**Background**

A hire firm places sheet-metal machines with small job shops, usually for a year or more at a time. It wants an open flatbed fibre laser cutting machine with an exchange table of two pallets. The operators are often new to laser cutting. Sheets get dropped, slag piles up and maintenance is forgotten.

**Goals**

- Cut sheets of 3000 x 1500 mm, with up to 600 kg on each pallet.
- Exchange a cut sheet for the next within 30 s, and let people load while the machine cuts.
- Keep the loading height between 550 and 900 mm.
- Traverse at 70 m/min or more and accelerate at 0.7 g, lengthways and across.
- Hold contours to 0.1 mm over the whole sheet.
- One person clears scrap from one side, without tools.
- The hirer can replace whatever the beam wears away.
- Lubrication must not depend on the operator.

**Constraints**

- Size in use: at most 11 m long, 3 m wide and 2.4 m high. Mass: at most 5.5 t.
- For moving, it comes apart into sections no longer than 6 m.
- It stands on plain shop floors up to 15 mm out of level.
- Supply: 380 V three-phase, 12.6 kW in all with a 1 kW source.
- Source, chiller, control cabinet and fume fan stand apart. Sources go up to 3 kW and have a QBH plug. The fibre may bend to 200 mm radius where it moves and 100 mm where it lies still.
- Nitrogen arrives at 20 bar. The fan's hose has a bore of 200 mm.
- The hirer provides an interlocked, laser-safe fence. Drive nips within reach of the loading place are guarded to ISO 13857.
- Volume: 150 machines a year. Build cost: at most 25 000 euro without the units that stand apart.

**Design reasoning**

**What moves, and what stays still**

The first choice is whether the sheet or the head travels. A loaded pallet weighs about 855 kg, so 0.7 g would take 855 x 6.9 = 5.9 kN, and the bed would need another 3 m of length. With two pallets in line that breaks the 11 m limit. So the sheet lies still and a gantry carries the head over it. I estimate 255 kg for everything that moves lengthways, which needs 1.75 kN.

The pallets stand in line because side by side they would exceed 3 m in width. To exchange them I can lift one pallet or run them at two fixed levels. A lift must raise 855 kg by 150 mm, with guides and synchronised jacks, and the cost limit speaks against it. I choose fixed tracks, with slat tips at 805 and 655 mm, both inside the loading range. The price is a long Z axis: 315 mm between its buffers, so that the nozzle reaches both decks.

**A bed that stays straight**

Two S235 tubes of 200 x 400 x 12 carry the gantry rails. Between feet 2280 mm apart, the heavier end of the gantry, about 150 kg, bends a girder by FL³/48EI = 0.006 mm. Cast girders of the same outline with 25 mm walls would add about 830 kg to the pair. That is more than the 0.6 t between my estimate and the mass limit, and they need patterns. Welded tube suits 150 a year better.

Welding distorts the bed, so the rail and rack seats go on with 10 mm of stock. They are milled after stress relief, in one set-up, with a 3.5 mm shoulder to push each rail and rack against. Tubes and bars are sawn and drilled; bulkheads and end plates are laser-cut. The bed's covers are DC01 sheet, 2 or 3 mm thick, laser-cut and folded, with long folds split into lengths that the brake takes.

**Speed over three metres**

A 40 mm ball screw, 3.2 m long, whips below 1100 rpm even with both ends clamped. With a lead of 40 mm it would have to turn at 1750 rpm for 70 m/min. Racks have no such limit, so both horizontal axes use module 2 helical racks, 20-tooth pinions and 5:1 reducers. At 3000 rpm the motors give 3000/5 x 133 mm = 80 m/min.

- **Lengthways:** one 1 kW servo on each side. With the carriage at one end, that side moves about 150 kg and needs 1.03 kN. Its motor gives 0.7 kN continuously and 2.1 kN at peak. That peak is 45 N m at the pinion, and the reducer is rated for 50. With the carriage in the middle, full braking from 80 m/min takes 1.33²/(2 x 16.7) = 53 mm, inside the 60 mm between limit switch and buffer. With the carriage at one end, the heavier side alone would need 63 mm, so the buffer may have to take the rest.
- **Across:** the carriage with its slide is about 58 kg and needs 400 N. A 750 W servo gives 540 N continuously.
- **Z:** a 16 x 10 ball screw with a 400 W servo gives 720 N for about 12 kg. This motor has a brake, because the head would otherwise drop when power fails.

The size 30 carriages on the long rails are rated at 38.7 kN, far above their load. All three rack drives use the same design of reducer plate, and a push screw moves each into mesh.

For the beam I compare a steel tube with an aluminium extrusion. A tube of 230 x 284 x 6 weighs 116 kg before any seat is welded on, and then needs stress relief. The 6063 section weighs 97 kg with its rail seats, rack seat and bolting lips included. At 370 m a year it can carry its die, though a section 305 mm wide needs one of the larger presses. Only the underside, seats and shoulders are milled. The carriage at midspan bends it by less than 0.02 mm. The pedestals are extruded too; saddles, carriage plates and Z slide are milled from 6061 plate.

**Pallets that get dropped on**

Each pallet is a frame of welded tube on eight turned C45 wheels, about 1 kN per wheel when loaded. The sheet rests on toothed slats of 3 mm steel, 48 to a pallet, dropped loose into comb bars, so the hirer changes them by hand. The comb bars are the weak link. An inner bar takes about 600 N over 1170 mm, slats included, and its 6 x 30 mm section under the slots sees about 98 MPa as a simple beam.

One 1.5 kW gearmotor moves both pallets. A chain loop on each side tows the upper pallet with its upper run and the lower pallet with its lower run, so one comes in as the other goes out. A drive per pallet would double the motor, shaft and guard. With both pallets loaded, rolling and starting take 16.8 kN x 0.04 + 1710 kg x 0.5 m/s² = 1.5 kN; the motor gives 3.9 kN, which leaves force for slag on the tracks. An air cylinder pushes a 20 mm ground pin through the tongue of whichever pallet is in the bed.

**Slag, smoke and neglect**

Scrap falls between sloping plates into four carts, which roll out to the right; the left side is taken by the cable chain and junction box. A duct runs down the middle with one damper per bay. One open port has 0.039 m² against 0.030 m² in the hose spigot. With all four open, the air speed at each would fall to a quarter, so only the bay under the head opens. A bare steel shield, held by two screws, roofs each duct and takes the slag.

Pleated covers close over the gantry's rails and the beam. A timed pump oils all twelve guide blocks, the three racks and the ball nut.

**Lines, assembly and service**

Three cable chains with 200 mm radius follow from the fibre's limit. Gas, water and fibre enter below the junction box, so only cables pass through it. The gas manifold and inlets are rated at 25 bar.

The bed is finished first, then hopper plates, carts, rails and racks go in. The rear table follows with its drive and the lower pallet already in place, and is bolted and dowelled to the bed. Then come the upper pallet and its chains, gantry, carriage and head, and the covers. The junction box and cable chains go on last. The head cover comes off with four thumb screws.

**Check against the brief**

What "must" change below is not yet in the model that follows, and holds up its release.

- **Sheet size:** met; the nozzle covers 3050 x 1530 mm between the switches.
- **600 kg:** met for a sheet laid down. Let go all at once, it would raise the stress in comb bars 4 mm thick to about 275 MPa, above the 235 MPa yield. So they are 6 mm thick: 275 x 4/6 = 183 MPa. By the same reckoning, a flat fall of about 3 mm already brings them to yield. The buyer must say which falls to allow for, and the bars must be made deeper or sprung to suit before falls from a height are tested.
- **Exchange in 30 s:** to be tested. I calculate 21 s, with the last 400 mm at quarter speed. The shutter named below must open and close within the 9 s left.
- **Loading while cutting:** missed for people. One fence surrounds bed and table, and opening it stops everything. The fence must get a laser-safe, separately interlocked partition between the two, with a shutter for the pallets, which stay still while anyone is at the table.
- **Loading height:** met, 655 and 805 mm in a range of 550 to 900. From the side, a sheet for the lower deck must be lifted over the rear rails at 785 mm, which is still inside the range.
- **Speed and acceleration:** 80 m/min met; 0.7 g met by calculation, with masses still to be weighed.
- **0.1 mm:** missed when the shop warms or cools, otherwise to be tested. Over 1500 mm, a 10 K change makes the aluminium beam grow 0.17 mm more than a steel sheet. That alone exceeds the limit, so the controller must correct X from a temperature sensor on the beam. How far the screwed-on steel rack follows the beam must be measured first. The rack teeth are drawn with 0.1 mm of backlash, as much as the whole limit, so the push screws must close it up.
- **Scrap:** met for rolling the carts out; lifting full trays by hand is to be tested. A quarter solid, a cartful weighs 0.08 x 0.25 x 7850 = 157 kg, too much for one person. So each cart holds eight loose trays with hand holes, and a full one weighs 0.0074 x 0.25 x 7850 + 3 = 18 kg. Rolling a full cart of about 170 kg takes 170 x 9.8 x 0.04 = 67 N. The front cart passes only 10 mm under the front cover's side, so it must not be heaped.
- **Wearing parts:** missed in part. Slats, comb bars, hopper plates, duct shields and nozzle can be changed on site. Welded in, the comb bars and hopper plates would have to be cut out, so the bars are screwed to lugs on the pallet's frame and the plates to the girders. A hopper plate lifts out through a pallet bay without its slats and comb bars, with the pallet moved to suit. The pallets' cross tubes lie as close under the cut as the comb bars, so bare 3 mm strips cover them and the lugs beside them. Two screws outside the sheet hold each strip. Two of the bed's bulkheads also cross under the sheet. They are welded in, and their bare top edges lie 97 mm under the lower deck's cut, nearer than the duct shields. They must get caps of 3 mm sheet, screwed on from the side, since the lower pallet passes only 12 mm above them.
- **Lubrication:** met. The pump serves the axes. Plain pallet chains would need oiling by hand, so these are self-lubricating. The pump's tank still needs refilling, and a level switch holds back the next sheet until that is done.
- **Size:** met, 9.95 x 2.65 x 2.09 m with Z at the top, within 11 x 3 x 2.4 m.
- **Mass:** met on an estimate of 4.9 t against 5.5 t.
- **Sections:** met, 5.04 m at most of the 6 m allowed. The width exceeds a normal 2.55 m lorry load, so the gantry must travel separately, which leaves the bed 1.35 + 1.18 = 2.53 m wide.
- **Floor:** met; the feet can raise the machine 18 mm, and 15 mm is needed.
- **Power:** to be tested with the outside units. The drives are rated at 4.65 kW together.
- **Fibre and fume connections:** met for plug and hose, as the head takes QBH and 3 kW and the spigot is 200 mm outside. The bend limit isn't shown to hold, because the fibre has no margin: it bends to 200 mm in the Z chain and to 100 mm where it lies still. Dividers must keep it from slipping inside the chain's middle line, and clips must keep its still bends from tightening.
- **Nitrogen at 20 bar:** to be tested. Inlet and manifold are rated for it; the hoses and the head still need that rating confirmed.
- **Guarding:** met at the drive end, where the nips lie 120 mm behind slots of 20 mm, as ISO 13857 asks. The idlers rely on the fence, and the partition will keep hands off them. No guard fits over the chains along the table, where the tow lugs sweep past. Single rests under a chain would leave edges that a hand can be drawn onto, so one steel angle a side runs less than 4 mm below the upper run. It reaches from the end of the bed, where the partition must stand, to the drive guard.
- **Cost:** not costed; parts and labour must be priced against the 25 000 euro before release. The tube bed, fixed decks, single pallet drive and common rack drive parts serve it.

Two more points stay open. The wheels have 3 mm of play a side and the pin holds only one end, so a sheet can lie slightly askew. The controller must find its edges with the height sensor and turn the cutting path to match. The upper pallet clears the lower slats by 65 mm, so a tipped-up part can catch. A scanner must check the lower deck for raised parts before the pallets start.

design.py (build123d, millimetres) builds the pieces and their assembly, and ends with product, the parts list, where each made piece names the folder of its shop programs. Its other words: bodies: what moves as one, the first standing still; joins: how the copies of a body hold; joints: a tree, each at 0 in the pose drawn; stops: copies that meet at the end of a range; couples: gears, screws, belts and cables; cables: drawn only; order: each copy with the way it comes from, and how far; show: about six seconds of the product at work; slings: cloth or cord fast to two bodies; carries: the load of its use; yearly: how many are made in a year; spec: the ratings, loads, sizes and flows of such a product; drives: what moves each axis; tools: tool points with their payload; tolerances: datums, sizes and fits that matter, by piece. Part 1 of 6:

FILE: design.py
"""Open fibre laser cutting machine for 3000 x 1500 sheet, with two exchange pallets."""

import math
from collections import namedtuple
from functools import cache
from itertools import pairwise

from build123d import *


# Tubes are (width, height, wall), bars (width, height); spans are (from, to).
SHEET = 2  # covers
THICK_SHEET = 3  # raised panels, brackets, ducts, slats
HEAVY_SHEET = 6  # brackets that a hand may lean on
HEAVY_BEND = 10  # their inside radius in aluminium
PLATE = 15
PLAY = 0.05  # running and sliding fits
DOWEL = (8, 30)
GROMMET = (16, 22, 28)  # bore, panel hole, flange
TRIM = (1.5, 4)  # edge trim: thickness, lip
SHOULDER = 3.5  # datum edge that a rail or rack is pushed against

# Front cover and skirts
COVER_X = 1150
COVER_DEPTH = 230
COVER_RADIUS = 25
COVER_H = 620
COVER_SEAM_X = -200  # behind the blue panel
COVER_Z = 160
SKIRT_Z = 225
SKIRT_H = 360
SKIRT_END = 4620
SKIRT_X = 1170
SKIRT_SEAM_Y = 2620
SKIRT_GAP = 4
SKIRT_RETURN = 19
SKIRT_SCREW_Z = (270, 535)
WING_H = 465
WING_END = (1000, 1210)  # at the foot and at the top
BLUE_EDGE = (275, -85)
BLACK_EDGE = (505, 240)
STRIPE_Z = (150, 284)
STRIPE_H = 68
STRIPE_FRONT = (532, 492)
STRIPE_SIDE = (880, 910)
BLUE_STUDS = {"Front cover left": [(x, z) for x in (-1050, -400) for z in (80, 540)], "Front cover right": [(-130, 540), (150, 80)]}
BLACK_STUDS = [(350, 410), (550, 80), (1050, 80), (1050, 410)]
STUD_HOLE = 9
STIFFENER = (40, 40, 4)
STIFFENER_L = 1300
CAP_STIFFENER_Y = 160
LEDGE_Z = 646
LEDGE_LEG = 90
LEDGE_FLAT = 34
LEDGE_L = 1130  # in lengths that the brake takes
LEDGE_HOLE_Z = 620

# Bed
BED_Y = (COVER_DEPTH, 4885)
BED_END = BED_Y[1] + PLATE
GIRDER = (200, 400, 12)
GIRDER_X = 1000
GIRDER_Z = 400
GIRDER_TOP = GIRDER_Z + GIRDER[1] / 2
GIRDER_FOOT = GIRDER_Z - GIRDER[1] / 2
INNER_X = GIRDER_X - GIRDER[0] / 2
OUTER_X = GIRDER_X + GIRDER[0] / 2
FRONT_LEDGE_L = SKIRT_END - BED_Y[0] - 3 * LEDGE_L
CROSS_TUBE = (160, 100, 8)
CROSS_Z = GIRDER_FOOT + CROSS_TUBE[1] / 2
BAY = 1100
CROSS_Y = [400 + BAY * k for k in range(5)]
BAY_Y = [y + BAY / 2 for y in CROSS_Y[:-1]]
BULKHEAD_Z = CROSS_Z + CROSS_TUBE[1] / 2
BULKHEAD_H = 258
LEG = (160, 120, 10)
LEG_L = 160
FOOT = (260, 180, 20)
FOOT_X = 960
FOOT_Y = (320, *CROSS_Y[2::2])
FOOT_STUD = (20, 125)
END_PLATE_X = (-100, 148)  # from the girder's axis
END_PLATE_Z = (-210, 376)
END_PLATE_ARM = (-320, 170)
WING_POST = (COVER_X - OUTER_X, 40, 5)
SKIRT_POST = (SKIRT_X - OUTER_X, 40, 5)
POST_Z = (240, 555)
WING_POST_Y = (300, 950)
FRONT_SKIRT_POST_Y = (1350, 2550)
BACK_SKIRT_Y = (SKIRT_SEAM_Y + SKIRT_END) / 2
BACK_SKIRT_POSTS = (-930, 0, 930)
BACKING_POST_Y = (1950, BACK_SKIRT_Y - 465, BACK_SKIRT_Y + 465)  # the skirts only lean on these

# Fume ducts, hoppers and scrap drawers
DUCT_Z = 415
DUCT_HALF = 110
DUCT_ROOF = (85, 130)
DUCT_L = BAY - PLATE
SHIELD = (300, 35)  # renewable roof over duct, damper and hoses: reach to the left, foot of its lip
SHIELD_L = DUCT_L - 10
HOSE_WAY = (-215, 335)  # x and z of the dampers' hoses, under the shields
HOSE_SLOT = (70, 24)
DAMPER_Z = DUCT_Z - 25
SPIGOT = (200, 3, 130)  # takes the fan's 200 hose, which leaves under the left rear beam
HOSE_NOTCH = (260, 105)
PORT = (300, 130)
DAMPER_LAP = 15
DAMPER_FORK = (400, 1)  # over the forks that straddle the bridge's legs, their play
DAMPER_STROKE = 50
ROD_END = 7
DAMPER_REACH = THICK_SHEET + ROD_END + DAMPER_STROKE
BRIDGE = (360, 470, 60)  # between the legs, over the feet, width
CYLINDER = (47, 44, 32.5)  # ISO 21287, bore 32: body, length less the stroke, screw spacing
PISTON = (22, 34)
HOPPER = (420, 270)
HOPPER_Z = 495
HOPPER_L = BAY - CROSS_TUBE[0] - 20  # passes between the chutes when it is changed
HOPPER_SCREW_Y = (-360, -130, 130, 360)
HOPPER_WAY = 130  # from the girder to where plates and screws pass between the tracks
HOPPER_EAR = (320, 40)  # laps over the cross tube and keeps beam and slag off the lines under the bed
DRAWER = (1000, 800, 100)
DRAWER_WHEEL = (80, 24)
DRAWER_HUB = (16, 28)
DRAWER_AXLE = (20, 20)
DRAWER_AXLE_L = DRAWER[1] + 4
DRAWER_WHEELBASE = 800
DRAWER_Z = (DRAWER_WHEEL[0] + DRAWER_AXLE[1]) / 2
DRAWBAR = (20, 20, 2)
GRIP_X = 1110
GRIP_POST_H = 60
GRIP_L = 240
RUNNER = (1200, 64, 180)  # side guide: length, flange, height
RUNNER_Z = 100
RUNNER_FLARE = (200, 50)
CHUTE = (88, 58, 120)  # from the runner: reach, height of its lip and of its root
CHUTE_L = 940
DRAWER_STOP = (20, 20)
DRAWER_STOP_L = 100
SCRAP_TRAY = (246, 338, 92)  # eight lie loose in each drawer
SCRAP_LIP = 28  # roofs the gap that the fingers need
RUNNER_Y = (BAY - CROSS_TUBE[0]) / 2

# Pallets and their tracks
DECK_Z = (755, 605)  # wheel axles of the upper and the lower pallet, which pass with 65 over the lower slats
PALLET_Y = 260
PALLET_STROKE = 5700
PALLET_TUBE = (40, 70, 6)
PALLET_CROSS = (60, 50, 6)
PALLET_X = 800
PALLET_TOP = DECK_Z[0] + PALLET_TUBE[1] / 2
PALLET_INNER = 2 * PALLET_X - PALLET_TUBE[0]
PALLET_BAY = 1170
PALLET_L = 3 * PALLET_BAY + 2 * PALLET_TUBE[0] + 2 * PALLET_CROSS[0]
PALLET_BAYS = [k * (PALLET_BAY + PALLET_CROSS[0]) for k in (-1, 0, 1)]
COMB = (6, 50)
COMB_LUG = (12, 20)  # a bar's end is screwed to it, under the cover strip
COMB_LUG_L = 18
COMB_LUG_Z = 18  # its middle, from the bar's foot
COMB_X = [k * 333 for k in range(-2, 3)]
COMB_SLOT = (3.3, 20)
SLAT_PITCH = 75
SLATS = 16
SLAT_H = 55
SLAT_TOOTH = (37, 20, 3)  # pitch, depth, land
SLAT_TEETH = 42
WHEEL_D = 56
WHEEL_FLANGE = (66, 6, 2)  # diameter, root, taper of the flank that leads over the tracks' joint
WHEEL_SPAN = (-15, 19)  # from the bearing's shoulder; the flanges have 3 of play a side
WHEEL_X = 864
WHEEL_Y = (-1650, -550, 550, 1650)
WHEEL_BEARING = (17, 40, 12)  # 6203
JOURNAL_D = 17.01  # 17 k6
WHEEL_SEAT = 39.98  # 40 N7
WHEEL_THROAT = 34
BORE_CLIP = (42.5, 1.85, 1.75)  # DIN 472 40: groove, its width, ring
SHAFT_CLIP = (16.2, 1.1, 1)  # DIN 471 17
AXLE_D = 25
AXLE_NECK = (22, 15)
AXLE_TIP = 4  # past the bearing
AXLE_L = WHEEL_X - PALLET_INNER / 2
TRACK = (30, 15)
TRACK_WALL = (12, 260)
WALL_TOP = 785
WALL_X = INNER_X - TRACK_WALL[0] / 2
TRACK_X = INNER_X - TRACK_WALL[0] - TRACK[0] / 2
TRACK_Z = [z - WHEEL_D / 2 - TRACK[1] / 2 for z in DECK_Z]
TRACK_L = BED_END - BED_Y[0]
GUARD = (30, 3)
PAD = (90, 200)
PAD_Y = (810, 2325)
SHEET_STOP_Y = 1800
SHEET_STOP = (-65, 14, 48)  # from, to, height; it stands outside the head's way
SHEET_CORNER = (-750, 430)  # where the stops of either pallet put a sheet's front left corner
DATUM_BAR = (25, 18)  # stands 3 over the slats
SIDE_STOP_L = PALLET_X + PALLET_TUBE[0] / 2 + SHEET_CORNER[0]
SIDE_STOP_Y = (PALLET_BAYS[0], PALLET_BAYS[2] - 4 * SLAT_PITCH)
FRONT_STOP_L = 120
CALIBRATION = ((-100, 60), (-115, 10))  # from the middle of the right front stop

# Rear table
REAR_END = 9900
REAR_BEAM = (100, 350, 5)
REAR_X = INNER_X + REAR_BEAM[0] / 2
REAR_Y = (BED_END + PLATE, REAR_END)
REAR_FLOOR = 210  # the exhaust hose passes under the beams
REAR_TOP = REAR_FLOOR + REAR_BEAM[1]
REAR_CROSS_Y = (5930, 7790, 9670)
REAR_FOOT_X = 835
REAR_POST = (70, 50, 5)
REAR_POST_H = 170
REAR_POST_Y = [4960 + 1035 * k for k in range(5)]
REAR_RAIL = (12, 80)
REAR_SKIRT_Z = (110, REAR_TOP + 5)
REAR_PANEL = (REAR_Y[1] - REAR_Y[0]) / 4  # in lengths that the brake takes
REAR_SCREW_Z = (140, 390)

# Pallet drive
CHAIN_PITCH = 12.7  # ISO 606 08B-1
CHAIN_H = 11.8
CHAIN_WIDTH = (7.8, 14)
CHAIN_ROLLER = 8.5
SPROCKET_TEETH = 15
SPROCKET_R = CHAIN_PITCH / 2 / math.sin(math.pi / SPROCKET_TEETH)
SPROCKET_PIN = (8, 45, 14)  # diameter, length, place on the hub
CHAIN_X = 840
CHAIN_Z = sum(DECK_Z) / 2
TOW_PITCHES = 475
MOTOR_PITCHES = 24
SHAFT = (25, 1700)
SHAFT_Y = REAR_END - LEG[0] / 2
IDLER_Y = SHAFT_Y - TOW_PITCHES * CHAIN_PITCH
IDLER_BEARING = (17, 40, 17.5)  # 3203, two rows
IDLER_X = CHAIN_X + IDLER_BEARING[2] / 2
IDLER_STUB = (35, 25)  # body, spigot
IDLER_SLIDE = (260, 50)
IDLER_SLOT = (13, 150)  # width, spacing
TAKE_UP = (-10, 60)  # of each idler from where a new chain puts it: 1% of the centres, and over four pairs of links
JACK_BLOCK = (25, 40)
JACK_BLOCK_H = 25
JACK_GAP = 12
JACK_SCREW = (10, 100)
JACK_OFFSET = 9  # of the jack screw from the track wall
PILLOW = (36.5, 105, 15)  # UCP205: shaft height, bolt spacing, foot
PILLOW_SLOT = (19, 13)
PILLOW_X = 770
MIDDLE_PILLOW_X = 50  # takes the pull of the motor chain
WASHER = (10.5, 20, 2)  # ISO 7089 M10
CHAIN_RAIL = (70, 50, 6)  # angle under the upper run; the lower run travels with the lower pallet's axles
CHAIN_RAIL_Z = CHAIN_Z + 21
GRUB = (6, 5, -17)  # thread, length, place on the inner ring
STAND_L = 90
STAND_END = 30  # from the pillow block to the stand's end beside the chain
STAND_Z = CHAIN_Z - PILLOW[0] - LEG[1] / 2
END_BEAM_TOP = STAND_Z - LEG[1] / 2
GEARMOTOR_Z = 400
GEARMOTOR_X = -100
GEARMOTOR_BOLTS = (140, 130)
GEARMOTOR_BASE_Z = GIRDER_FOOT + CROSS_TUBE[1]
GEARMOTOR_H = GEARMOTOR_Z - GEARMOTOR_BASE_Z - PLATE - SHEET  # on a shim, chosen to tension its chain
GEARMOTOR_Y = SHAFT_Y - math.sqrt((MOTOR_PITCHES * CHAIN_PITCH) ** 2 - (CHAIN_Z - GEARMOTOR_Z) ** 2)
TOW_LUG = (30, 40)
TOW_LUG_L = 80
TOW_LUG_X = PALLET_X + (PALLET_TUBE[0] + TOW_LUG[0]) / 2 - CHAIN_X
TOW_NOTCH = (38.2, 7)  # its shoulders take the pull of the tow link
TOW_Y = PALLET_L / 2 - 60
TOW_LINK_H = 14.5
TOW_LINK_T = 8
BUFFER = (30, 30)
SLOW_DOWN = 400  # the pallets creep for the last of their stroke
SLOW_Y = (PALLET_Y + SLOW_DOWN, PALLET_Y + PALLET_STROKE + PALLET_L - SLOW_DOWN)
SWITCH_H = 28
PALLET_SWITCH_Z = [z - PALLET_TUBE[1] / 2 - 3 - SWITCH_H for z in DECK_Z]  # the pallets pass 3 over their switches
SWITCH_ARM = (50, 8)
SWITCH_ARM_L = 100

# Guard of the pallet drive; the nips lie 120 behind slots of 20 at most, to ISO 13857
BUFFER_Y = PALLET_Y + PALLET_STROKE + PALLET_L + BUFFER[1]
CHAIN_RAIL_Y = (BED_END, BUFFER_Y - SHEET - 4)  # from the bed to the guard, without a gap
BUFFER_POST = (20, 60)
BUFFER_POST_X = (620, 150)  # the inner pair only carries the guard
DRIVE_GUARD_Z = (480, 545, 775)  # foot of its back, foot of its cheek, underside of its top
DRIVE_GUARD_W = INNER_X - SHEET
APRON_W = INNER_X - TRACK_WALL[0] - SHEET
APRON_Y = REAR_CROSS_Y[-1] - CROSS_TUBE[0] / 2
APRON_Z = (225, 553)  # foot, step under the lower pallet
APRON_SLOT = (20, 18)
STOP_BUTTON_HOLE = 22.3  # IEC 60947-5-1 D22
REAR_BUTTON = (700, 740)  # x and z, at both corners of the loading table
FRONT_BUTTON = (115, 700)

# Pallet lock: one stroke of the pin passes the tongue of either pallet, close beside a bush
LOCK_Y = 210
LOCK_Z = 421
LOCK_STROKE = 160
LOCK_PIN = (20, 180, 8, 12)  # diameter, length, thread, its length
LOCK_TIP = (10, 20)  # diameter, length of the taper
LOCK_RELIEF = (6.2, 2)
LOCK_HOLE = 21
LOCK_BRACKET_T = 12  # stiff enough to keep the cylinder in line with the bushes at full thrust
LOCK_BRACKET_BEND = 20
LOCK_REACH = CROSS_Y[0] - PLATE / 2 - LOCK_Y
LOCK_BUSH = 23  # ISO 3547 20 x 23 x 20
LOCK_GUIDE = (60, 20)
LOCK_GUIDE_L = 120
LOCK_GUIDE_Z = (598, 642, 718)
TONGUE = (60, 15)
TONGUE_Z = 15  # off its deck, toward the other one

# Profile rails to ISO 12090
Guide = namedtuple("Guide", "width height waist pitch sink top gap block length steel holes")
Y_GUIDE = Guide(28, 26, 20.5, 80, 12, 45, 6, 60, 97.4, 70, 40)
X_GUIDE = Guide(23, 22, 16.6, 60, 9, 40, 5.5, 48, 84, 58, 35)
Z_GUIDE = Guide(15, 15, 11, 60, 5.3, 28, 4.3, 34, 61.4, 39.4, 26)
Y_RAIL_HOLES, X_RAIL_HOLES, Z_RAIL_HOLES = 48, 32, 9

# Rack drives, the same on X and Y; heights from the reducer's flange
MODULE = 2
HELIX = 19.53
FLANK = math.atan(math.tan(math.radians(20)) / math.cos(math.radians(HELIX)))
BACKLASH = 0.1
PINION_TEETH = 20
TOOTH_PITCH = math.pi * MODULE / math.cos(math.radians(HELIX))
PINION_R = PINION_TEETH * TOOTH_PITCH / 2 / math.pi
PINION_Z = (-59, -35, -22)  # foot, top of the teeth, top of the hub
RACK = 24
RACK_DROP = 60
RACK_SCREW_PITCH = 125
RACK_SCREW_X = -14
Y_RACK_HOLES, X_RACK_HOLES = 26, 14
REDUCER_PILOT = 70
REDUCER_SHAFT = 20
REDUCER_RATIO = 5
REDUCER_H = 110
REDUCER_FLANGE = 11
REDUCER_BOLT_R = 46
REDUCER_PLATE = (130, 10)
REDUCER_SLOT = (13, 9, 104)  # length, width, spacing
NOSE_HOLE = 75
PUSH_BLOCK = (15, 16)
PUSH_BLOCK_L = 50
PUSH_X = 77.5
Servo = namedtuple("Servo", "flange pilot circle shaft reach length ear")
Y_SERVO = Servo(80, 70, 90, 19, 35, 155, 8)
X_SERVO = Servo(80, 70, 90, 19, 35, 135, 8)
Z_SERVO = Servo(60, 50, 70, 14, 30, 140, 7)
PLUG = (11, 12, 45)  # off the case, off the middle, below the motor's end

# Y axis
GANTRY_Y = 3050
Y_LIMITS = (550, 3600)  # where the limit switches trip
Y_OVERTRAVEL = 60  # on to the buffers; the gantry brakes from full speed in 54
Y_RAIL_X = 965
Y_RAIL_Y = 2345
RAIL_SEAT = (50, 30)
RAIL_SEAT_L, RACK_SEAT_L = 3840, 3750
RACK_SEAT = (25, 45)
SEAT_STOCK = 10  # milled off the seats once the bed is welded and stress-relieved
Y_RAIL_Z = GIRDER_TOP + RAIL_SEAT[1]
Y_RACK_X = 1027
Y_RACK_Y = 2485
Y_RACK_Z = GIRDER_TOP + RACK_SEAT[1]
RACK_SEAT_X = Y_RACK_X + RACK_SCREW_X
RAIL_DATUM, RACK_DATUM = -Y_GUIDE.width / 2, MODULE - RACK - RACK_SCREW_X  # the shoulders, from the seats' middles
Y_BLOCKS = (70, 470)
Y_PINION_Y = 420
LEG_X = 1015
SADDLE_X = (-90, 125)
SADDLE_Y = (10, 530)
DECK_PLATE = 20  # saddles and carriage plates
SADDLE_Z = Y_RAIL_Z + Y_GUIDE.top
SADDLE_TOP = SADDLE_Z + DECK_PLATE
STOP_POST = (40, 40)
STOP_POST_X = 1050
STOP_POST_H = 105
TRACK_BELLOWS = (220, 105)
BELLOWS_Z = 650
PLEAT = 16
CLOTH = 2  # 0.35 of fabric with a stiffener in each pleat
TRACK_PLEATS = 130
TUNNEL = (160, 70)  # through the frames and the leg's walls
FRAME_RIM = 20  # of the bellows' frames outside the cloth, for their screws
VISOR = (100, 26)

# Gantry: y from the front of its bellows, z from the beam's underside
BEAM_Z = 910
BEAM_HALF = 1222
BEAM_Y = (60, 290)
BEAM_H = 284
BEAM_WALL = 8
BEAM_ROOF = 12
BEAM_RIB = 4
RAIL_BOSS = 18  # wall under the rails
BEAM_LIP_Y = (20, 325)
BEAM_LIP_H = (36, 20)
BEAM_BOLT_X = (LEG_X - 35, LEG_X + 35)
BEAM_BOLT_Y = (38, 308)
LEAD_X = BEAM_HALF - 60
FRONT_RAIL = (55, 110)
TOP_RAIL = (250, 290)
X_RACK = (111, 300)
SEAT_W = 36
X_RACK_SEAT_Y = X_RACK[0] - MODULE - SEAT_W / 2
X_DATUMS = (TOP_RAIL[0] - X_GUIDE.width / 2, X_RACK[0] + MODULE - RACK, FRONT_RAIL[1] - X_GUIDE.width / 2)  # shoulders of top rail, rack, front rail
PEDESTAL = (120, 180, 15, 10, 20)  # box, foot, thicknesses of foot, sides and top
PEDESTAL_H = BEAM_Z - SADDLE_TOP
PEDESTAL_L = BEAM_LIP_Y[1] - BEAM_LIP_Y[0]
BEAM_BELLOWS = (345, 40, 380, 290)  # depth, front foot, top, rear foot
BEAM_PLEATS = 64
BEAM_NOTCH = [(30, 40), (30, 135), (50, 135)]  # round the front rail
CAP_Y = (-5, 350)
CAP = (75, 385, 80)  # thickness, height, rise of the underside
HOUSING_Z = 655
HOUSING_X = (-112, 220)  # from the leg's middle
HOUSING_L = 800
HOUSING_H = (253, 383)
HOUSING_STEP = 356
HOUSING_BEVEL = (43, 73)
HOUSING_MID = LEG_X + sum(HOUSING_X) / 2
HOUSING_W = HOUSING_X[1] - HOUSING_X[0]
BEARER = (25, 6)
BEARER_Y = (340, 515)
BEARER_MITRE = math.atan2(*HOUSING_BEVEL)
BEARER_END = HOUSING_W / 2 - HOUSING_BEVEL[0] + (SADDLE_TOP
        + BEARER[1] / 2 - HOUSING_Z) * math.tan(BEARER_MITRE) - SHEET / math.cos(BEARER_MITRE)
LID_SLOT = (100, 70)
OIL_HOLE = (145, 270)
GRILLE = (150, 90)
GRILLE_AT = (700, 175)
X_STOP = (30, 50)
X_STOP_Y = 195
X_STOP_H = 70

# Cable chains
CHAIN = (95, 60)
CHAIN_R = 200
COLLAR_L = 30
COLLAR_BASE = 6
SLEEVE = 1
X_CHAIN_Y = 440
X_CHAIN_Z = 488
X_LOOP = 345
X_ANCHOR = -100
X_TRAY = (1000, 140, 40)
X_TRAY_Y = 425
X_TRAY_Z = X_CHAIN_Z - CHAIN_R - CHAIN[1] / 2 - SHEET
TRAY_ARMS = (-340, 340)
STRAP = 50  # width of brackets
Y_CHAIN_X = -1292
Y_TRAY = (875, 110, 50)
Y_TRAY_Y = (1137, 2014)
Y_TRAY_Z = 150
Y_CHAIN_Z = Y_TRAY_Z + SHEET + CHAIN[1] / 2 + CHAIN_R
Y_LOOP = 2030
Y_ANCHOR = 2400
Y_TOW = 270
Z_LOOP = 880
Z_ANCHOR = 790
Z_TOW = 590
RISER_Z = (735, 1130)
RISER = (105, 120, 170)  # depth, width, over the flanges
CHAIN_EAR = (70, 64)  # of the X chain's bracket, beside the hood

# Carriage: x from its middle, y and z as on the gantry
CARRIAGE_X = 50
X_LIMIT = 765  # where the limit switches trip
X_OVERTRAVEL = 40  # on to the buffers; the carriage brakes from full speed in 33
CARRIAGE_HALF = 138
X_BLOCKS = (-90, 90)
BACK_Y = FRONT_RAIL[0] - X_GUIDE.top
FACE_Y = BACK_Y - DECK_PLATE
CARRIAGE_Z = (5, 610)
SHELF_Z = TOP_RAIL[1] + X_GUIDE.top
SHELF_TOP = SHELF_Z + DECK_PLATE
SHELF_END = 300
GUSSET = (12, 155, 250)
HOOD_Z = (5, 720)
HOOD_FRONT = -185
HOOD_BACK = [(388, 640), (330, 510), (330, 385)]
VENT = (95, 26)
VENTS = [(y, z) for y in (125, 245) for z in (505, 560, 615)]
NOSE_Y = -236
NOSE_HALF = 98
NOSE_BEVEL_Y = -195
NOSE_LAP_Y = -150
ARCH = (89, 55, 160, 210)  # half widths at the foot and the shoulder, heights of shoulder and crown
KNOB_Z = (210, 530)
LUG = (15, 20)
LUG_L = 50
LUG_Z = 45
CLEAT = 26  # takes the right side, which comes off for service
CLEAT_Y = (-110, 370)
ROOF_PORT = (130, 50)
HOOD_WINDOW = ((200, 290), (660, 712))

# Z axis
Z_RANGE = (-174, 141)
Z_RAIL_X = 75
Z_RAIL_Z = 282
Z_RISER = (20, 37)
Z_BLOCKS = (219, 379)
SLIDE_Y = FACE_Y - Z_RISER[1] - Z_GUIDE.top
SLIDE = (210, 15)
SLIDE_Z = (-5, 415)
SLIDE_FOOT = (120, 60)  # width and top; it dips between the track walls to the lower deck
SLIDE_FACE = SLIDE_Y - SLIDE[1]
SCREW_OFFSET = 32
SCREW_Y = FACE_Y - SCREW_OFFSET
THREAD_L = 400
BRACKET = (84, 124, 20, 30)  # body, over the ears, ears' thickness, reach past the screw
BRACKET_H = 20
BRACKET_FILLET = 5.5
BALL_SCREW = (16, 10)  # diameter, lead
BRACKET_SCREW_X = 53
FIXED_BEARING = (12, 28, 16)  # two 7001
RETAINER_GAP = 0.5  # the outer rings stand proud of their housing, so that the retainer clamps them
FIXED_SEAT = FIXED_BEARING[2] - RETAINER_GAP
LOOSE_BEARING = (10, 26, 8)  # 6000
LOOSE_SEAT = 14
THROAT = 22
RETAINER_T = 5
NUT_Z = 235
NUT_BLOCK_H = 40
BALL_NUT = (28, 48, 38, 57)  # DIN 69051 16 x 10: body, flange, bolt circle, length
Z_BUFFER = (12, 20)
Z_BUFFER_X = 33
FOOT_BLOCK_Z = NUT_Z + Z_RANGE[0] - Z_BUFFER[1] - BRACKET_H
HEAD_BLOCK_Z = NUT_Z + NUT_BLOCK_H + Z_RANGE[1] + Z_BUFFER[1]
THREAD_TOP = HEAD_BLOCK_Z + BRACKET_H - FIXED_SEAT
THREAD_Z = (THREAD_TOP - THREAD_L, THREAD_TOP)
COUPLING_Z = 477
Z_MOTOR_Z = 527
MOTOR_PLATE_T = 15
DOG = (10, 20)
DOG_L = 35
DOG_Z = 355
DOG_X = 99
LEAD_IN = 0.5

# Cutting head: heights from the nozzle's tip
LASER_Y = -155
NOZZLE_Z = -100
NOZZLE = (28, 15, 14, 7)  # diameter, height, thread M14 x 1, its length
NOZZLE_BORE = (1.5, 8, 4)  # orifice, throat, length of the orifice
NOZZLE_RELIEF = (12.4, 2)
CERAMIC_H = 12
BARREL = (58, 50, 230)
HEAD_TOP = 420
QBH_Z = (470, 500, 600)
HEAD_BACK = 40
ADAPTER = (120, 180)
ADAPTER_Z = 240
LENS_Z = 150
COLLIMATOR_Z = 380
WINDOW_Z = (100, 440)
WINDOW_T = 4
OPTIC_D = 30
LENS_RIM = 4
APERTURE = 26
CARRIER = (37, 40)
PLUG_TIP = 16
PLUG_LUG = (36, 6)  # of the bayonet
PLUG_WATER = (25, (550, 525))  # reach and heights of the plug's two water nipples
SOCKET_D = 40
AMPLIFIER = (62, 103, 62)  # place on the slide, length
FOCUS = 10
GAS_WAY = [(31, -6, HEAD_TOP), (31, -6, 240), (0, -24, 240), (0, -24, 85), (0, 0, 85)]
GAS_BORE = 5

# Junction box and terminal boards
BOX = (170, 500, 300)
BOX_X = -1265
BOX_Y = 2950
BOX_ARMS = (-170, 170)
BOX_PORT = (28, 100, 80)  # floor opening for the bed's lines: place and diameter
BOX_OUTLET = (Y_CHAIN_X - BOX_X, Y_CHAIN_Z - CHAIN_R - Y_TRAY_Z + 2)
OUTLET = (CHAIN[0], CHAIN[1] - 8)
BOX_EAR = (116, 100)  # under the box: gas, water and the fibre stay outside it
BOX_GAS_Z = -35
BOX_FIBRE_Z = -78
GAS_PORTS = (-21, 0, 21)  # oxygen, nitrogen, air
CONNECTOR = (86, 60, 20)
CONNECTOR_Z = 42
STOP_BUTTON_DEPTH = 45
VALVES_H = 70
VALVE_ROW = (-48, -24, 0, 24, 48)
VALVES_L = 120
GAS_COILS = ((-22, -15), (22, -15))
PRESSURE_SWITCH = (0, -15)
MANIFOLD_H = 36
COIL_H = 76
REGULATOR = (50, 100, 72)  # body, height, over its foot
TOOTHED_WASHER = (6.4, 11, 0.7)  # DIN 6798 A
LUG_BARREL = (22, 3.3)  # end and height of an earth lug's barrel
BOARD = (90, 80, 1.6)
BOARD_HOLES = (82, 72)
TRUNK_PLUG = (0, 0)
SWITCH_PLUGS = [(12 * k - 30, 19) for k in range(6)]
COIL_PLUGS = [(10.5 * k - 22, -31) for k in range(6)]
STANDOFF = 8
SWITCH_FACE = 20
Z_OVERTRAVEL = 3

# Central oiling
DISTRIBUTOR = (90, 16, 20)
OIL_PORTS = (-30, -18, -6, 6, 18, 30)
OIL_PORT_H = 24
OIL_NOZZLE = (6, 22, 12)  # thread, length of the stem, height of the head

# Screws by thread: pitch, clearance hole, cap head, button head, key, counterbore
Size = namedtuple("Size", "pitch clear cap button key sink")
METRIC = {3: Size(0.5, 3.4, 5.5, 5.7, 2.5, 6.5), 4: Size(0.7, 4.5, 7, 7.6, 3, 8), 5: Size(0.8, 5.5, 8.5, 9.5, 4, 10),
          6: Size(1, 6.6, 10, 10.5, 5, 11),
          8: Size(1.25, 9, 13, 14, 6, 14), 10: Size(1.5, 11, 16, 17.5, 8, 18), 12: Size(1.75, 13.5, 18, 21, 10, 20),
          20: Size(2.5, 22, 30, 30, 17, 33)}
CLINCH = {3: (4.2, 6.3, 1.5), 4: (5.4, 7.9, 2), 6: (8.75, 11, 4)}  # nuts for thin sheet: hole, body, height
DRILL_POINT = 118

RIGHT, LEFT, BACK, FRONT, UP, DOWN = (1, 0, 0), (-1, 0, 0), (0, 1, 0), (0, -1, 0), (0, 0, 1), (0, 0, -1)
SIDES = (1, -1)


# ---------------------------------------------------------------- where the copies stand

def about(size, middle=0):
    return middle - size / 2, middle + size / 2


def mid(span):
    return sum(span) / 2


def row(pitch, count):
    return [pitch * (k - (count - 1) / 2) for k in range(count)]


def grid(a, b):
    return [(u, v) for u in about(a) for v in about(b)]


def facing(origin, z_dir, x_dir):
    return Plane(origin, x_dir, z_dir).location


def pair(x, y, z):
    """Right and left, the same way round."""
    return [Pos(s * x, y, z) for s in SIDES]


def handed(x, y, z):
    """Right, and left turned end for end."""
    return [Pos(x, y, z), Pos(-x, y, z) * Rot(0, 0, 180)]


def on(bases, places):
    return [base * place for base in bases for place in places]


GANTRY = Pos(0, GANTRY_Y, BEAM_Z)
CARRIAGE = GANTRY * Pos(CARRIAGE_X, 0, 0)
SCREW_AXIS = CARRIAGE * Pos(0, SCREW_Y, 0)
HEAD = CARRIAGE * Pos(0, LASER_Y, NOZZLE_Z)
COVER = Pos(0, 0, COVER_Z)
JUNCTION = Pos(BOX_X, BOX_Y, Y_TRAY_Z)
PALLETS = [Pos(0, PALLET_Y + PALLET_L / 2 + k * PALLET_STROKE, z) for k, z in enumerate(DECK_Z)]
WHEELS = on(PALLETS, [facing((s * WHEEL_X, y, 0), (s, 0, 0), BACK) for s in SIDES for y in WHEEL_Y])
TOW_LINKS = [facing((s * CHAIN_X, pallet.position.Y + TOW_Y, CHAIN_Z + e * SPROCKET_R), (0, 0, e), (s, 0, 0))
             for pallet, e in zip(PALLETS, SIDES) for s in SIDES]
IDLERS = [facing((s * IDLER_X, IDLER_Y, CHAIN_Z), (-s, 0, 0), BACK) for s in SIDES]
IDLER_SLIDES = [facing((s * (INNER_X - TRACK_WALL[0]), IDLER_Y, CHAIN_Z), (-s, 0, 0), BACK) for s in SIDES]
FRONT_STOPS = on(PALLETS, pair(PALLET_X + (PALLET_TUBE[0] - FRONT_STOP_L) / 2,
                               SHEET_CORNER[1] - PALLET_Y - (PALLET_L + DATUM_BAR[0]) / 2, PALLET_TUBE[1] / 2))
# side, y and z: the upper and the lower pallet's home switch, then the two slow-down switches
PALLET_SWITCHES = [*((s, PALLET_Y, z) for s, z in zip(SIDES, PALLET_SWITCH_Z)), *((-1, y, PALLET_SWITCH_Z[1]) for y in SLOW_Y)]
RUNNERS = [facing((0, y - s * RUNNER_Y, RUNNER_Z), UP, (s, 0, 0)) for y in BAY_Y for s in SIDES]
DRAWER_AXLES = [Pos(x, y, DRAWER_WHEEL[0] / 2) for y in BAY_Y for x in about(DRAWER_WHEELBASE)]
DRAWER_WHEELS = on(DRAWER_AXLES, [facing((0, s * DRAWER_AXLE_L / 2, 0), (0, s, 0), RIGHT) for s in SIDES])
STOP_BUTTONS = [facing((-COVER_X - SHEET, *FRONT_BUTTON), LEFT, BACK),
                *(facing((s * REAR_BUTTON[0], REAR_END + 2 * SHEET, REAR_BUTTON[1]), BACK, RIGHT) for s in SIDES)]
# bare spots, masked for coating: junction box, bed, beam, carriage
EARTH_POINTS = [JUNCTION * Pos(45, 210, SHEET) * Rot(0, 0, 180), facing((-GIRDER_X, BOX_Y + BOX_PORT[1] + 16, GIRDER_FOOT), DOWN, LEFT),
                GANTRY * facing((-1110, BEAM_Y[1], 190), BACK, UP), CARRIAGE * facing((-85, BACK_Y, 570), BACK, UP)]
MOTOR_RUN = (0, SHAFT_Y - GEARMOTOR_Y, CHAIN_Z - GEARMOTOR_Z)
SPROCKETS = [*(facing((s * CHAIN_X, SHAFT_Y, CHAIN_Z), (-s, 0, 0), UP) for s in SIDES), facing((0, SHAFT_Y, CHAIN_Z), LEFT, UP),
             facing((0, GEARMOTOR_Y, GEARMOTOR_Z), LEFT, UP)]
FEET = [p for y in FOOT_Y for p in pair(FOOT_X, y, 0)] + [p for y in REAR_CROSS_Y for p in pair(REAR_FOOT_X, y, 0)]
DAMPERS = [facing((-DUCT_HALF, y, DAMPER_Z), LEFT, BACK) for y in BAY_Y]
LOCK = Pos(0, LOCK_Y, LOCK_Z)
REAR_SKIRTS = [p for y in row(REAR_PANEL, 4) for p in handed(INNER_X + REAR_BEAM[0], mid(REAR_Y) + y, REAR_SKIRT_Z[0])]
RACKS = [*handed(Y_RACK_X, Y_RACK_Y, Y_RACK_Z), GANTRY * Pos(0, *X_RACK) * Rot(0, 0, 90)]
DRIVES = [*handed(Y_RACK_X + PINION_R, GANTRY_Y + Y_PINION_Y, Y_RACK_Z + RACK_DROP),
          CARRIAGE * Pos(0, X_RACK[0] + PINION_R, X_RACK[1] + RACK_DROP) * Rot(0, 0, 90)]
PINIONS = [drive * Rot(0, 0, math.degrees((rack.inverse() * drive).position.Y / PINION_R)) for drive, rack in zip(DRIVES, RACKS)]
MOTORS = [*on(DRIVES, [Pos(0, 0, REDUCER_H)]), SCREW_AXIS * Pos(0, 0, Z_MOTOR_Z) * Rot(0, 0, 180)]
BOARDS = [JUNCTION * facing((BOX[0] / 2 - SHEET - STANDOFF, -120, 200), LEFT, FRONT),
          CARRIAGE * facing((0, BACK_Y + STANDOFF, 560), BACK, LEFT)]
Y_ENDS = [y + end - e * Y_OVERTRAVEL for y, end, e in zip(Y_LIMITS, SADDLE_Y, SIDES)]
X_END = X_LIMIT + X_OVERTRAVEL + CARRIAGE_HALF
FRAME_Y = (BED_Y[0], GANTRY_Y, GANTRY_Y + HOUSING_L, BED_Y[1])
FRAME_X = (-BEAM_HALF, CARRIAGE_X - CARRIAGE_HALF - SHEET, CARRIAGE_X + CARRIAGE_HALF + SHEET, BEAM_HALF)
LEFT_WALL_X = -LEG_X - HOUSING_X[1]

BED = {
    "Girder": pair(GIRDER_X, mid(BED_Y), GIRDER_Z),
    "Cross tube": [Pos(0, y, CROSS_Z) for y in (*CROSS_Y, *REAR_CROSS_Y[:-1])],
    "Front bulkhead": [Pos(0, CROSS_Y[0], BULKHEAD_Z)],
    "Bulkhead": [Pos(0, y, BULKHEAD_Z) for y in CROSS_Y[1:]],
    "Front end plate": handed(GIRDER_X, BED_Y[0] - PLATE / 2, GIRDER_Z),
    "Rear end plate": handed(GIRDER_X, BED_Y[1] + PLATE / 2, GIRDER_Z),
    "Track wall": pair(WALL_X, BED_Y[0] + TRACK_L / 2, WALL_TOP - TRACK_WALL[1] / 2),
    "Bed track": [p for z in TRACK_Z for p in pair(TRACK_X, BED_Y[0] + TRACK_L / 2, z)],
    "Guard strip": handed(INNER_X - GUARD[0] / 2, BED_Y[0] + TRACK_L / 2, WALL_TOP + GUARD[1] / 2),
    "Rail seat": handed(Y_RAIL_X, Y_RAIL_Y, GIRDER_TOP),
    "Rack seat": handed(RACK_SEAT_X, Y_RACK_Y - RACK_SCREW_PITCH, GIRDER_TOP),
    "Stop post": [facing((s * STOP_POST_X, y - e * (BUFFER[1] + STOP_POST[1] / 2), GIRDER_TOP), UP, (e, 0, 0))
                  for y, e in zip(Y_ENDS, SIDES) for s in SIDES],
    "Wing post": [p for y in WING_POST_Y for p in handed(OUTER_X + WING_POST[0] / 2, y, mid(POST_Z))],
    "Skirt post": [p for y in (*FRONT_SKIRT_POST_Y, *BACKING_POST_Y, *(BACK_SKIRT_Y + v for v in BACK_SKIRT_POSTS))
                   for p in handed(OUTER_X + SKIRT_POST[0] / 2, y, mid(POST_Z))],
    "Front ledge": handed(OUTER_X + SHEET / 2, BED_Y[0] + FRONT_LEDGE_L / 2, LEDGE_Z),
    "Ledge": [p for k in range(3) for p in handed(OUTER_X + SHEET / 2, SKIRT_END - (k + 0.5) * LEDGE_L, LEDGE_Z)],
    "Leg": on(FEET, [Pos(0, 0, GIRDER_FOOT - LEG[1] / 2)]),
    "Foot plate": FEET,
    "Levelling stud": on(FEET, [Pos(0, 0, FOOT_STUD[1] + 1)]),
    "Levelling nut": on(FEET, [Pos(0, 0, GIRDER_FOOT - LEG[1]) * Rot(180, 0, 0)]) + on(FEET, [Pos(0, 0, GIRDER_FOOT - LEG[1] + LEG[2])]),
    "Duct": [Pos(0, y, DUCT_Z) for y in BAY_Y],
    "Duct shield": [Pos(0, y, DUCT_Z) for y in BAY_Y],
    "Duct floor": [Pos(0, y, DUCT_Z - DUCT_HALF) for y in BAY_Y],
    "Exhaust spigot": [Pos(0, CROSS_Y[-1] + PLATE / 2, DUCT_Z)],
    "Hopper plate": [p for y in BAY_Y for p in handed(INNER_X - THICK_SHEET / 2, y, HOPPER_Z)],
    "Drawer runner": RUNNERS,
    "Chute plate": RUNNERS,
    "Drawer stop": [Pos(-(DRAWER[0] + DRAWER_STOP[0]) / 2, y - s * (RUNNER_Y - 2 * THICK_SHEET - DRAWER_STOP_L / 2), RUNNER_Z)
                    for y in BAY_Y for s in SIDES],
    "Damper bridge": DAMPERS,
    "Damper cylinder": on(DAMPERS, [Pos(0, 0, DAMPER_REACH)]),
    "Switch arm": [Pos(s * (INNER_X - TRACK_WALL[0] - SWITCH_ARM_L / 2), y, z - SWITCH_ARM[1] / 2) * Rot(0, 0, 90 + 90 * s)
                   for s, y, z in PALLET_SWITCHES],
    "Jack block": on(IDLER_SLIDES, [Pos((IDLER_SLIDE[0] + JACK_BLOCK[0]) / 2 + JACK_GAP, 0, 0)]),
    "Jack screw": on(IDLER_SLIDES, [facing((IDLER_SLIDE[0] / 2 + JACK_SCREW[1], 0, JACK_OFFSET), RIGHT, UP)]),
    "Lock cheek": pair((LOCK_GUIDE_L + PLATE) / 2, LOCK_Y, BULKHEAD_Z),
    "Lock guide": [Pos(0, LOCK_Y, z) for z in LOCK_GUIDE_Z],
    "Lock bush": [Pos(0, LOCK_Y, z) for z in LOCK_GUIDE_Z],
    "Lock bracket": [LOCK],
    "Lock cylinder": [LOCK * Rot(180, 0, 0)],
    "Y rail": [facing((s * Y_RAIL_X, Y_RAIL_Y, Y_RAIL_Z), UP, BACK) for s in SIDES],
    "Y rack": RACKS[:2],
    "Front cover left": [COVER],
    "Front cover right": [COVER],
    "Front cap": [COVER * Pos(0, 0, COVER_H - SHEET)],
    "Cover stiffener": [COVER * Pos(0, SHEET, 10), COVER * Pos(0, CAP_STIFFENER_Y, COVER_H - SHEET) * Rot(180, 0, 0)],
    "Blue panel": [COVER],
    "Black panel": [COVER],
    "Weld stud": [COVER * facing((x, 0, z), BACK, RIGHT) for x, z in sum(BLUE_STUDS.values(), []) + BLACK_STUDS],
    "Flange nut": [COVER * facing((x, SHEET, z), BACK, RIGHT) for x, z in sum(BLUE_STUDS.values(), []) + BLACK_STUDS],
    "Front skirt right": [Pos(SKIRT_X, SKIRT_SEAM_Y, SKIRT_Z)],
    "Front skirt left": [Pos(-SKIRT_X, SKIRT_SEAM_Y, SKIRT_Z)],
    "Back skirt": handed(SKIRT_X, BACK_SKIRT_Y, SKIRT_Z),
    "Outrigger": [Pos(-GIRDER_X, y, GIRDER_FOOT) for y in [t + a for t in Y_TRAY_Y for a in TRAY_ARMS] + [BOX_Y + a for a in BOX_ARMS]],
    "Y chain tray": [Pos(Y_CHAIN_X, y, Y_TRAY_Z) for y in Y_TRAY_Y],
    "Y cable chain": [Pos(Y_CHAIN_X, Y_LOOP, Y_CHAIN_Z) * Rot(0, 0, -90)],
    "Junction box": [JUNCTION],
    "Box outlet wall": [JUNCTION * Pos(0, -(BOX[1] + SHEET) / 2, 0)],
    "Box inlet wall": [JUNCTION * Pos(0, (BOX[1] + SHEET) / 2, 0)],
    "Box lid": [JUNCTION],
    "Machine connector": [facing((Y_CHAIN_X, BOX_Y + BOX[1] / 2 + SHEET, Y_TRAY_Z + CONNECTOR_Z), BACK, RIGHT)],
    "Port grommet": [JUNCTION * Pos(*BOX_PORT[:2], SHEET / 2)],
    "Outlet seal": [JUNCTION * facing((BOX_OUTLET[0], -(BOX[1] + SHEET) / 2, BOX_OUTLET[1]), FRONT, RIGHT)],
    "Gas inlet": [JUNCTION * facing((BOX_OUTLET[0], -BOX[1] / 2, BOX_GAS_Z), BACK, RIGHT)],
    "Fibre gland": [JUNCTION * facing((BOX_OUTLET[0], -BOX[1] / 2, BOX_FIBRE_Z), BACK, RIGHT)],
    "Emergency stop button": STOP_BUTTONS,
    "Stop button nut": STOP_BUTTONS,
    "Air valves": [JUNCTION * facing((BOX_OUTLET[0], BOX[1] / 2 + SHEET, 205), BACK, UP)],
}
REAR_TABLE = {
    "Rear beam": handed(REAR_X, mid(REAR_Y), REAR_TOP - REAR_BEAM[1] / 2),
    "End beam": [Pos(0, REAR_END - REAR_BEAM[0] / 2, END_BEAM_TOP - REAR_BEAM[1] / 2)],
    "Apron cross tube": [Pos(0, REAR_CROSS_Y[-1], CROSS_Z)],
    "Rear flange": handed(REAR_X, BED_END + PLATE / 2, REAR_TOP - REAR_BEAM[1] / 2),
    "Rear post": [p * Rot(0, 0, 180) for y in REAR_POST_Y for p in pair(INNER_X + REAR_POST[0] / 2, y + REAR_POST[1] / 2, REAR_TOP)],
    "Rear rail": [p for z in (WALL_TOP - REAR_RAIL[1] / 2, TRACK_Z[1]) for p in pair(WALL_X, BED_END + TRACK_L / 2, z)],
    "Rear track": [p for z in TRACK_Z for p in pair(TRACK_X, BED_END + TRACK_L / 2, z)],
    "Bearing stand": [*handed(PILLOW_X, SHAFT_Y, STAND_Z), Pos(MIDDLE_PILLOW_X, SHAFT_Y, STAND_Z) * Rot(0, 0, 180)],
    "Buffer post": [p for x in BUFFER_POST_X for p in pair(x, BUFFER_Y, END_BEAM_TOP)],
    "Drive apron right": [Pos(0, BUFFER_Y, 0)],
    "Drive apron left": [Pos(0, BUFFER_Y, 0)],
    "Drive guard right": [Pos(0, REAR_END, DRIVE_GUARD_Z[2])],
    "Drive guard left": [Pos(0, REAR_END, DRIVE_GUARD_Z[2])],
    "Chain rail": handed(INNER_X, mid(CHAIN_RAIL_Y), CHAIN_RAIL_Z),
    "Gearmotor shim": [Pos(GEARMOTOR_X, GEARMOTOR_Y, GEARMOTOR_BASE_Z + PLATE)],
    "Gearmotor base": [Pos(GEARMOTOR_X, GEARMOTOR_Y, GEARMOTOR_BASE_Z)],
    "Gearmotor": [Pos(GEARMOTOR_X, GEARMOTOR_Y, GEARMOTOR_Z)],
    "Pillow block": [*handed(PILLOW_X, SHAFT_Y, CHAIN_Z), Pos(MIDDLE_PILLOW_X, SHAFT_Y, CHAIN_Z)],
    "Idler slide": IDLER_SLIDES,
    "Idler stub": IDLERS,
    "Idler bearing ring": IDLERS,
    "Tow chain": [facing((s * CHAIN_X, IDLER_Y, CHAIN_Z), RIGHT, BACK) for s in SIDES],
    "Motor chain": [facing((0, GEARMOTOR_Y, GEARMOTOR_Z), RIGHT, MOTOR_RUN)],
    "Rear skirt": REAR_SKIRTS[:3] + REAR_SKIRTS[4:],
    "Outlet skirt": REAR_SKIRTS[3:4],
    "End skirt": pair((INNER_X + REAR_BEAM[0] + SHEET) / 2, REAR_END, REAR_SKIRT_Z[0]),
}
PALLET = {
    "Pallet side": on(PALLETS, pair(PALLET_X, 0, 0)),
    "Pallet end": on(PALLETS, [Pos(0, y, 0) for y in about(PALLET_L - PALLET_TUBE[0])]),
    "Pallet cross tube": on(PALLETS, [Pos(0, y, (PALLET_CROSS[1] - PALLET_TUBE[1]) / 2) for y in about(PALLET_BAYS[2])]),
    "Comb bar": on(PALLETS, [Pos(x, y, -PALLET_TUBE[1] / 2) for y in PALLET_BAYS for x in COMB_X]),
    "Comb lug": on(PALLETS, [Pos(x + (COMB[0] + COMB_LUG[0]) / 2, y + v, COMB_LUG_Z - PALLET_TUBE[1] / 2)
                             for y in PALLET_BAYS for x in COMB_X for v in about(PALLET_BAY - COMB_LUG_L)]),
    "Cover strip": on(PALLETS, [Pos(0, y, PALLET_CROSS[1] - PALLET_TUBE[1] / 2) for y in about(PALLET_BAYS[2])]),
    "Slat": on(PALLETS, [Pos(0, y + v, COMB[1] - COMB_SLOT[1] - PALLET_TUBE[1] / 2) for y in PALLET_BAYS for v in row(SLAT_PITCH, SLATS)]),
    "Lock tongue": [pallet * Pos(0, LOCK_Y - PALLET_Y - PALLET_L / 2, -e * TONGUE_Z) for pallet, e in zip(PALLETS, SIDES)],
    "Side stop": on(PALLETS, [Pos(SHEET_CORNER[0] - SIDE_STOP_L / 2, y, PALLET_TUBE[1] / 2) for y in SIDE_STOP_Y]),
    "Front stop": FRONT_STOPS,
    "Calibration plate": on(FRONT_STOPS[::2], [Pos(0, 0, DATUM_BAR[1])]),
    "Tow lug": on(TOW_LINKS, [Pos(TOW_LUG_X, 0, TOW_LINK_H - TOW_NOTCH[1] + TOW_LUG[1] / 2)]),
    "Tow link": TOW_LINKS,
    "Wheel axle": WHEELS,
    "Wheel bearing inner ring": WHEELS,
}
UPPER_PALLET = {
    "Loading pad": [Pos(PALLET_X, y, PALLET_TOP) for y in PAD_Y],
    "Sheet stop": [Pos(-PALLET_X, SHEET_STOP_Y, PALLET_TOP)],
}
GANTRY_PIECES = {
    "Y guide block": [facing((s * Y_RAIL_X, GANTRY_Y + y, Y_RAIL_Z), UP, BACK) for s in SIDES for y in Y_BLOCKS],
    "Saddle right": [Pos(LEG_X, GANTRY_Y, SADDLE_Z)],
    "Saddle left": [Pos(-LEG_X, GANTRY_Y, SADDLE_Z)],
    "Pedestal": pair(LEG_X, GANTRY_Y + mid(BEAM_LIP_Y), SADDLE_TOP),
    "Beam": [GANTRY],
    "Y servo motor": MOTORS[:2],
    "X rail": [GANTRY * Pos(0, *TOP_RAIL), GANTRY * facing((0, *FRONT_RAIL), FRONT, RIGHT)],
    "X rack": RACKS[2:],
    "X stop block": on([GANTRY], handed(X_END + BUFFER[1] + X_STOP[0] / 2, X_STOP_Y, BEAM_H)),
    "Leg front wall": handed(LEG_X, GANTRY_Y + SHEET / 2, HOUSING_Z),
    "Leg rear wall": handed(LEG_X, GANTRY_Y + HOUSING_L - SHEET / 2, HOUSING_Z),
    "Bellows visor": pair(LEG_X, GANTRY_Y, BELLOWS_Z + TRACK_BELLOWS[1] + FRAME_RIM + 1),
    "Leg inner wall": pair(LEG_X + HOUSING_X[0] + SHEET / 2, GANTRY_Y, HOUSING_Z),
    "Leg outer wall right": [Pos(-LEFT_WALL_X, GANTRY_Y, HOUSING_Z)],
    "Leg outer wall left": [Pos(LEFT_WALL_X, GANTRY_Y, HOUSING_Z)],
    "Housing bearer": [p for y in BEARER_Y for p in handed(HOUSING_MID, GANTRY_Y + y, SADDLE_TOP + BEARER[1] / 2)],
    "Leg lid": pair(HOUSING_MID, GANTRY_Y + HOUSING_L, HOUSING_Z + HOUSING_H[1]),
    "Lid trim": pair(HOUSING_MID, GANTRY_Y + Y_PINION_Y, HOUSING_Z + HOUSING_H[1] + SHEET / 2),
    "Vent grille": handed(-LEFT_WALL_X, GANTRY_Y + GRILLE_AT[0], HOUSING_Z + GRILLE_AT[1]),
    "Oil pump": [facing((-HOUSING_MID, GANTRY_Y + HOUSING_L, 885), BACK, LEFT)],
    "Beam end plate right": [GANTRY * Pos(BEAM_HALF, 0, 0)],
    "Beam end plate left": [GANTRY * Pos(-BEAM_HALF, 0, 0)],
    "End cap": on([GANTRY], handed(BEAM_HALF + THICK_SHEET, mid(CAP_Y), 0)),
    "End cap cheek": on([GANTRY], [p for y in (CAP_Y[0] + SHEET / 2, CAP_Y[1] - SHEET / 2) for p in handed(BEAM_HALF + THICK_SHEET, y, 0)]),
    "Tray bracket": [GANTRY * Pos(x + a, BEAM_Y[1], X_TRAY_Z) for x in about(X_TRAY[0] + SHEET) for a in TRAY_ARMS],
    "X chain tray": [GANTRY * Pos(x, X_TRAY_Y, X_TRAY_Z) * Rot(0, 0, 90) for x in about(X_TRAY[0] + SHEET)],
    "X cable chain": [GANTRY * Pos(X_LOOP, X_CHAIN_Y, X_CHAIN_Z)],
    "Y chain arm": [Pos(LEFT_WALL_X, GANTRY_Y + Y_TOW + COLLAR_L / 2, Y_CHAIN_Z + CHAIN_R + CHAIN[1] / 2)],
    "Cable riser": [Pos(LEFT_WALL_X, GANTRY_Y + X_CHAIN_Y, RISER_Z[0])],
    "Front track bellows": pair(LEG_X, FRAME_Y[0] + SHEET, BELLOWS_Z),
    "Rear track bellows": pair(LEG_X, FRAME_Y[2] + SHEET, BELLOWS_Z),
}

CARRIAGE_PIECES = {
    "X guide block": [CARRIAGE * Pos(x, *TOP_RAIL) for x in X_BLOCKS] + [CARRIAGE * facing((x, *FRONT_RAIL), FRONT, RIGHT)
            for x in X_BLOCKS],
    "Carriage plate": [CARRIAGE],
    "Carriage shelf": [CARRIAGE * Pos(0, 0, SHELF_Z)],
    "Gusset": on([CARRIAGE], pair(CARRIAGE_HALF - GUSSET[0] / 2 - 4, BACK_Y, SHELF_TOP)),
    "X servo motor": MOTORS[2:3],
    "Z riser": [CARRIAGE * facing((s * Z_RAIL_X, FACE_Y, Z_RAIL_Z), FRONT, UP) for s in SIDES],
    "Z rail": [CARRIAGE * facing((s * Z_RAIL_X, FACE_Y - Z_RISER[1], Z_RAIL_Z), FRONT, UP) for s in SIDES],
    "Loose bearing housing": [SCREW_AXIS * Pos(0, 0, FOOT_BLOCK_Z)],
    "Fixed bearing housing": [SCREW_AXIS * Pos(0, 0, HEAD_BLOCK_Z)],
    "Loose bearing outer ring": [SCREW_AXIS * Pos(0, 0, THREAD_Z[0] - LOOSE_BEARING[2])],
    "Fixed bearing outer ring": [SCREW_AXIS * Pos(0, 0, THREAD_Z[1])],
    "Bearing retainer": [SCREW_AXIS * Pos(0, 0, HEAD_BLOCK_Z + BRACKET_H + RETAINER_GAP)],
    "Z motor plate": [SCREW_AXIS * Pos(0, 0, Z_MOTOR_Z - MOTOR_PLATE_T)],
    "Z servo motor": MOTORS[3:],
    "Z buffer": [SCREW_AXIS * facing((s * Z_BUFFER_X, 0, z), way, RIGHT)
                 for z, way in ((FOOT_BLOCK_Z + BRACKET_H, UP), (HEAD_BLOCK_Z, DOWN)) for s in SIDES],
    "Gas valves": [CARRIAGE * Pos(0, 262, SHELF_TOP)],
    "Oxygen regulator": [CARRIAGE * Pos(-94, 190, SHELF_TOP)],
    "Hood lug": on([CARRIAGE], pair(CARRIAGE_HALF - LUG[0] / 2, FACE_Y - LUG[1] / 2, LUG_Z)),
    "Hood side right": [CARRIAGE * Pos(CARRIAGE_HALF + SHEET / 2, 0, 0)],
    "Hood side left": [CARRIAGE * Pos(-CARRIAGE_HALF - SHEET / 2, 0, 0)],
    "Hood roof": [CARRIAGE * Pos(0, 0, HOOD_Z[1])],
    "Hood cleat": [CARRIAGE * Pos(CARRIAGE_HALF, 0, HOOD_Z[1] - SHEET)],
    "Window trim": [CARRIAGE * facing((-CARRIAGE_HALF - SHEET / 2, *map(mid, HOOD_WINDOW)), LEFT, BACK)],
    "Roof trim": [CARRIAGE * Pos(0, LASER_Y + 2 * CHAIN_R, HOOD_Z[1] - SHEET / 2)],
    "Head cover": [CARRIAGE],
    "X chain bracket": [CARRIAGE * Pos(0, HOOD_BACK[0][0], HOOD_Z[1])],
    "Z chain bracket": [CARRIAGE * Pos(0, LASER_Y + 2 * CHAIN_R + CHAIN[1] / 2, HOOD_Z[1])],
    "Z cable chain": [CARRIAGE * facing((0, LASER_Y + CHAIN_R, Z_LOOP), FRONT, UP)],
    "Beam bellows left": [GANTRY * Pos(FRAME_X[0] + SHEET, 0, 0)],
    "Beam bellows right": [GANTRY * Pos(FRAME_X[2] + SHEET, 0, 0)],
}
SLIDE_PIECES = {
    "Z guide block": [CARRIAGE * facing((s * Z_RAIL_X, FACE_Y - Z_RISER[1], z), FRONT, UP) for s in SIDES for z in Z_BLOCKS],
    "Z slide": [CARRIAGE * Pos(0, SLIDE_FACE, 0)],
    "Nut housing": [SCREW_AXIS * Pos(0, 0, NUT_Z)],
    "Ball nut": [SCREW_AXIS * Pos(0, 0, NUT_Z + NUT_BLOCK_H)],
    "Switch dog": [CARRIAGE * Pos(DOG_X, SLIDE_Y, DOG_Z)],
    "Head adapter": [CARRIAGE * Pos(0, LASER_Y + HEAD_BACK, ADAPTER_Z)],
    "Cutting head": [HEAD],
    "Collimator lens": [HEAD * Pos(0, 0, COLLIMATOR_Z)],
    "Protective window": [HEAD * Pos(0, 0, z) for z in WINDOW_Z],
    "Window drawer": [HEAD * Pos(0, 0, WINDOW_Z[0])],
    "Ceramic ring": [HEAD * Pos(0, 0, NOZZLE[1])],
    "Nozzle": [HEAD],
    "Fibre plug": [HEAD * Pos(0, 0, QBH_Z[0])],
    "Fibre lock ring": [HEAD * Pos(0, 0, QBH_Z[1])],
    "Height sensor amplifier": [CARRIAGE * facing((AMPLIFIER[0], SLIDE_FACE, AMPLIFIER[1]), FRONT, UP)],
    "Z chain mast": [CARRIAGE * Pos(0, SLIDE_FACE, SLIDE_Z[1])],
}
# Pieces that turn or slide by themselves, or that serve on several links
SHARED = {
    "Focus carrier": [HEAD * Pos(0, 0, LENS_Z)],
    "Focus lens": [HEAD * Pos(0, 0, LENS_Z)],
    "Ball screw": [SCREW_AXIS * Pos(0, 0, THREAD_Z[1])],
    "Loose bearing inner ring": CARRIAGE_PIECES["Loose bearing outer ring"],
    "Fixed bearing inner ring": CARRIAGE_PIECES["Fixed bearing outer ring"],
    "Screw circlip": [SCREW_AXIS * Pos(0, 0, THREAD_Z[0] - LOOSE_BEARING[2] - 1)],
    "Bearing lock nut": [SCREW_AXIS * Pos(0, 0, THREAD_Z[1] + FIXED_BEARING[2])],
    "Coupling": [SCREW_AXIS * Pos(0, 0, COUPLING_Z)],
    "Z servo rotor": MOTORS[3:],
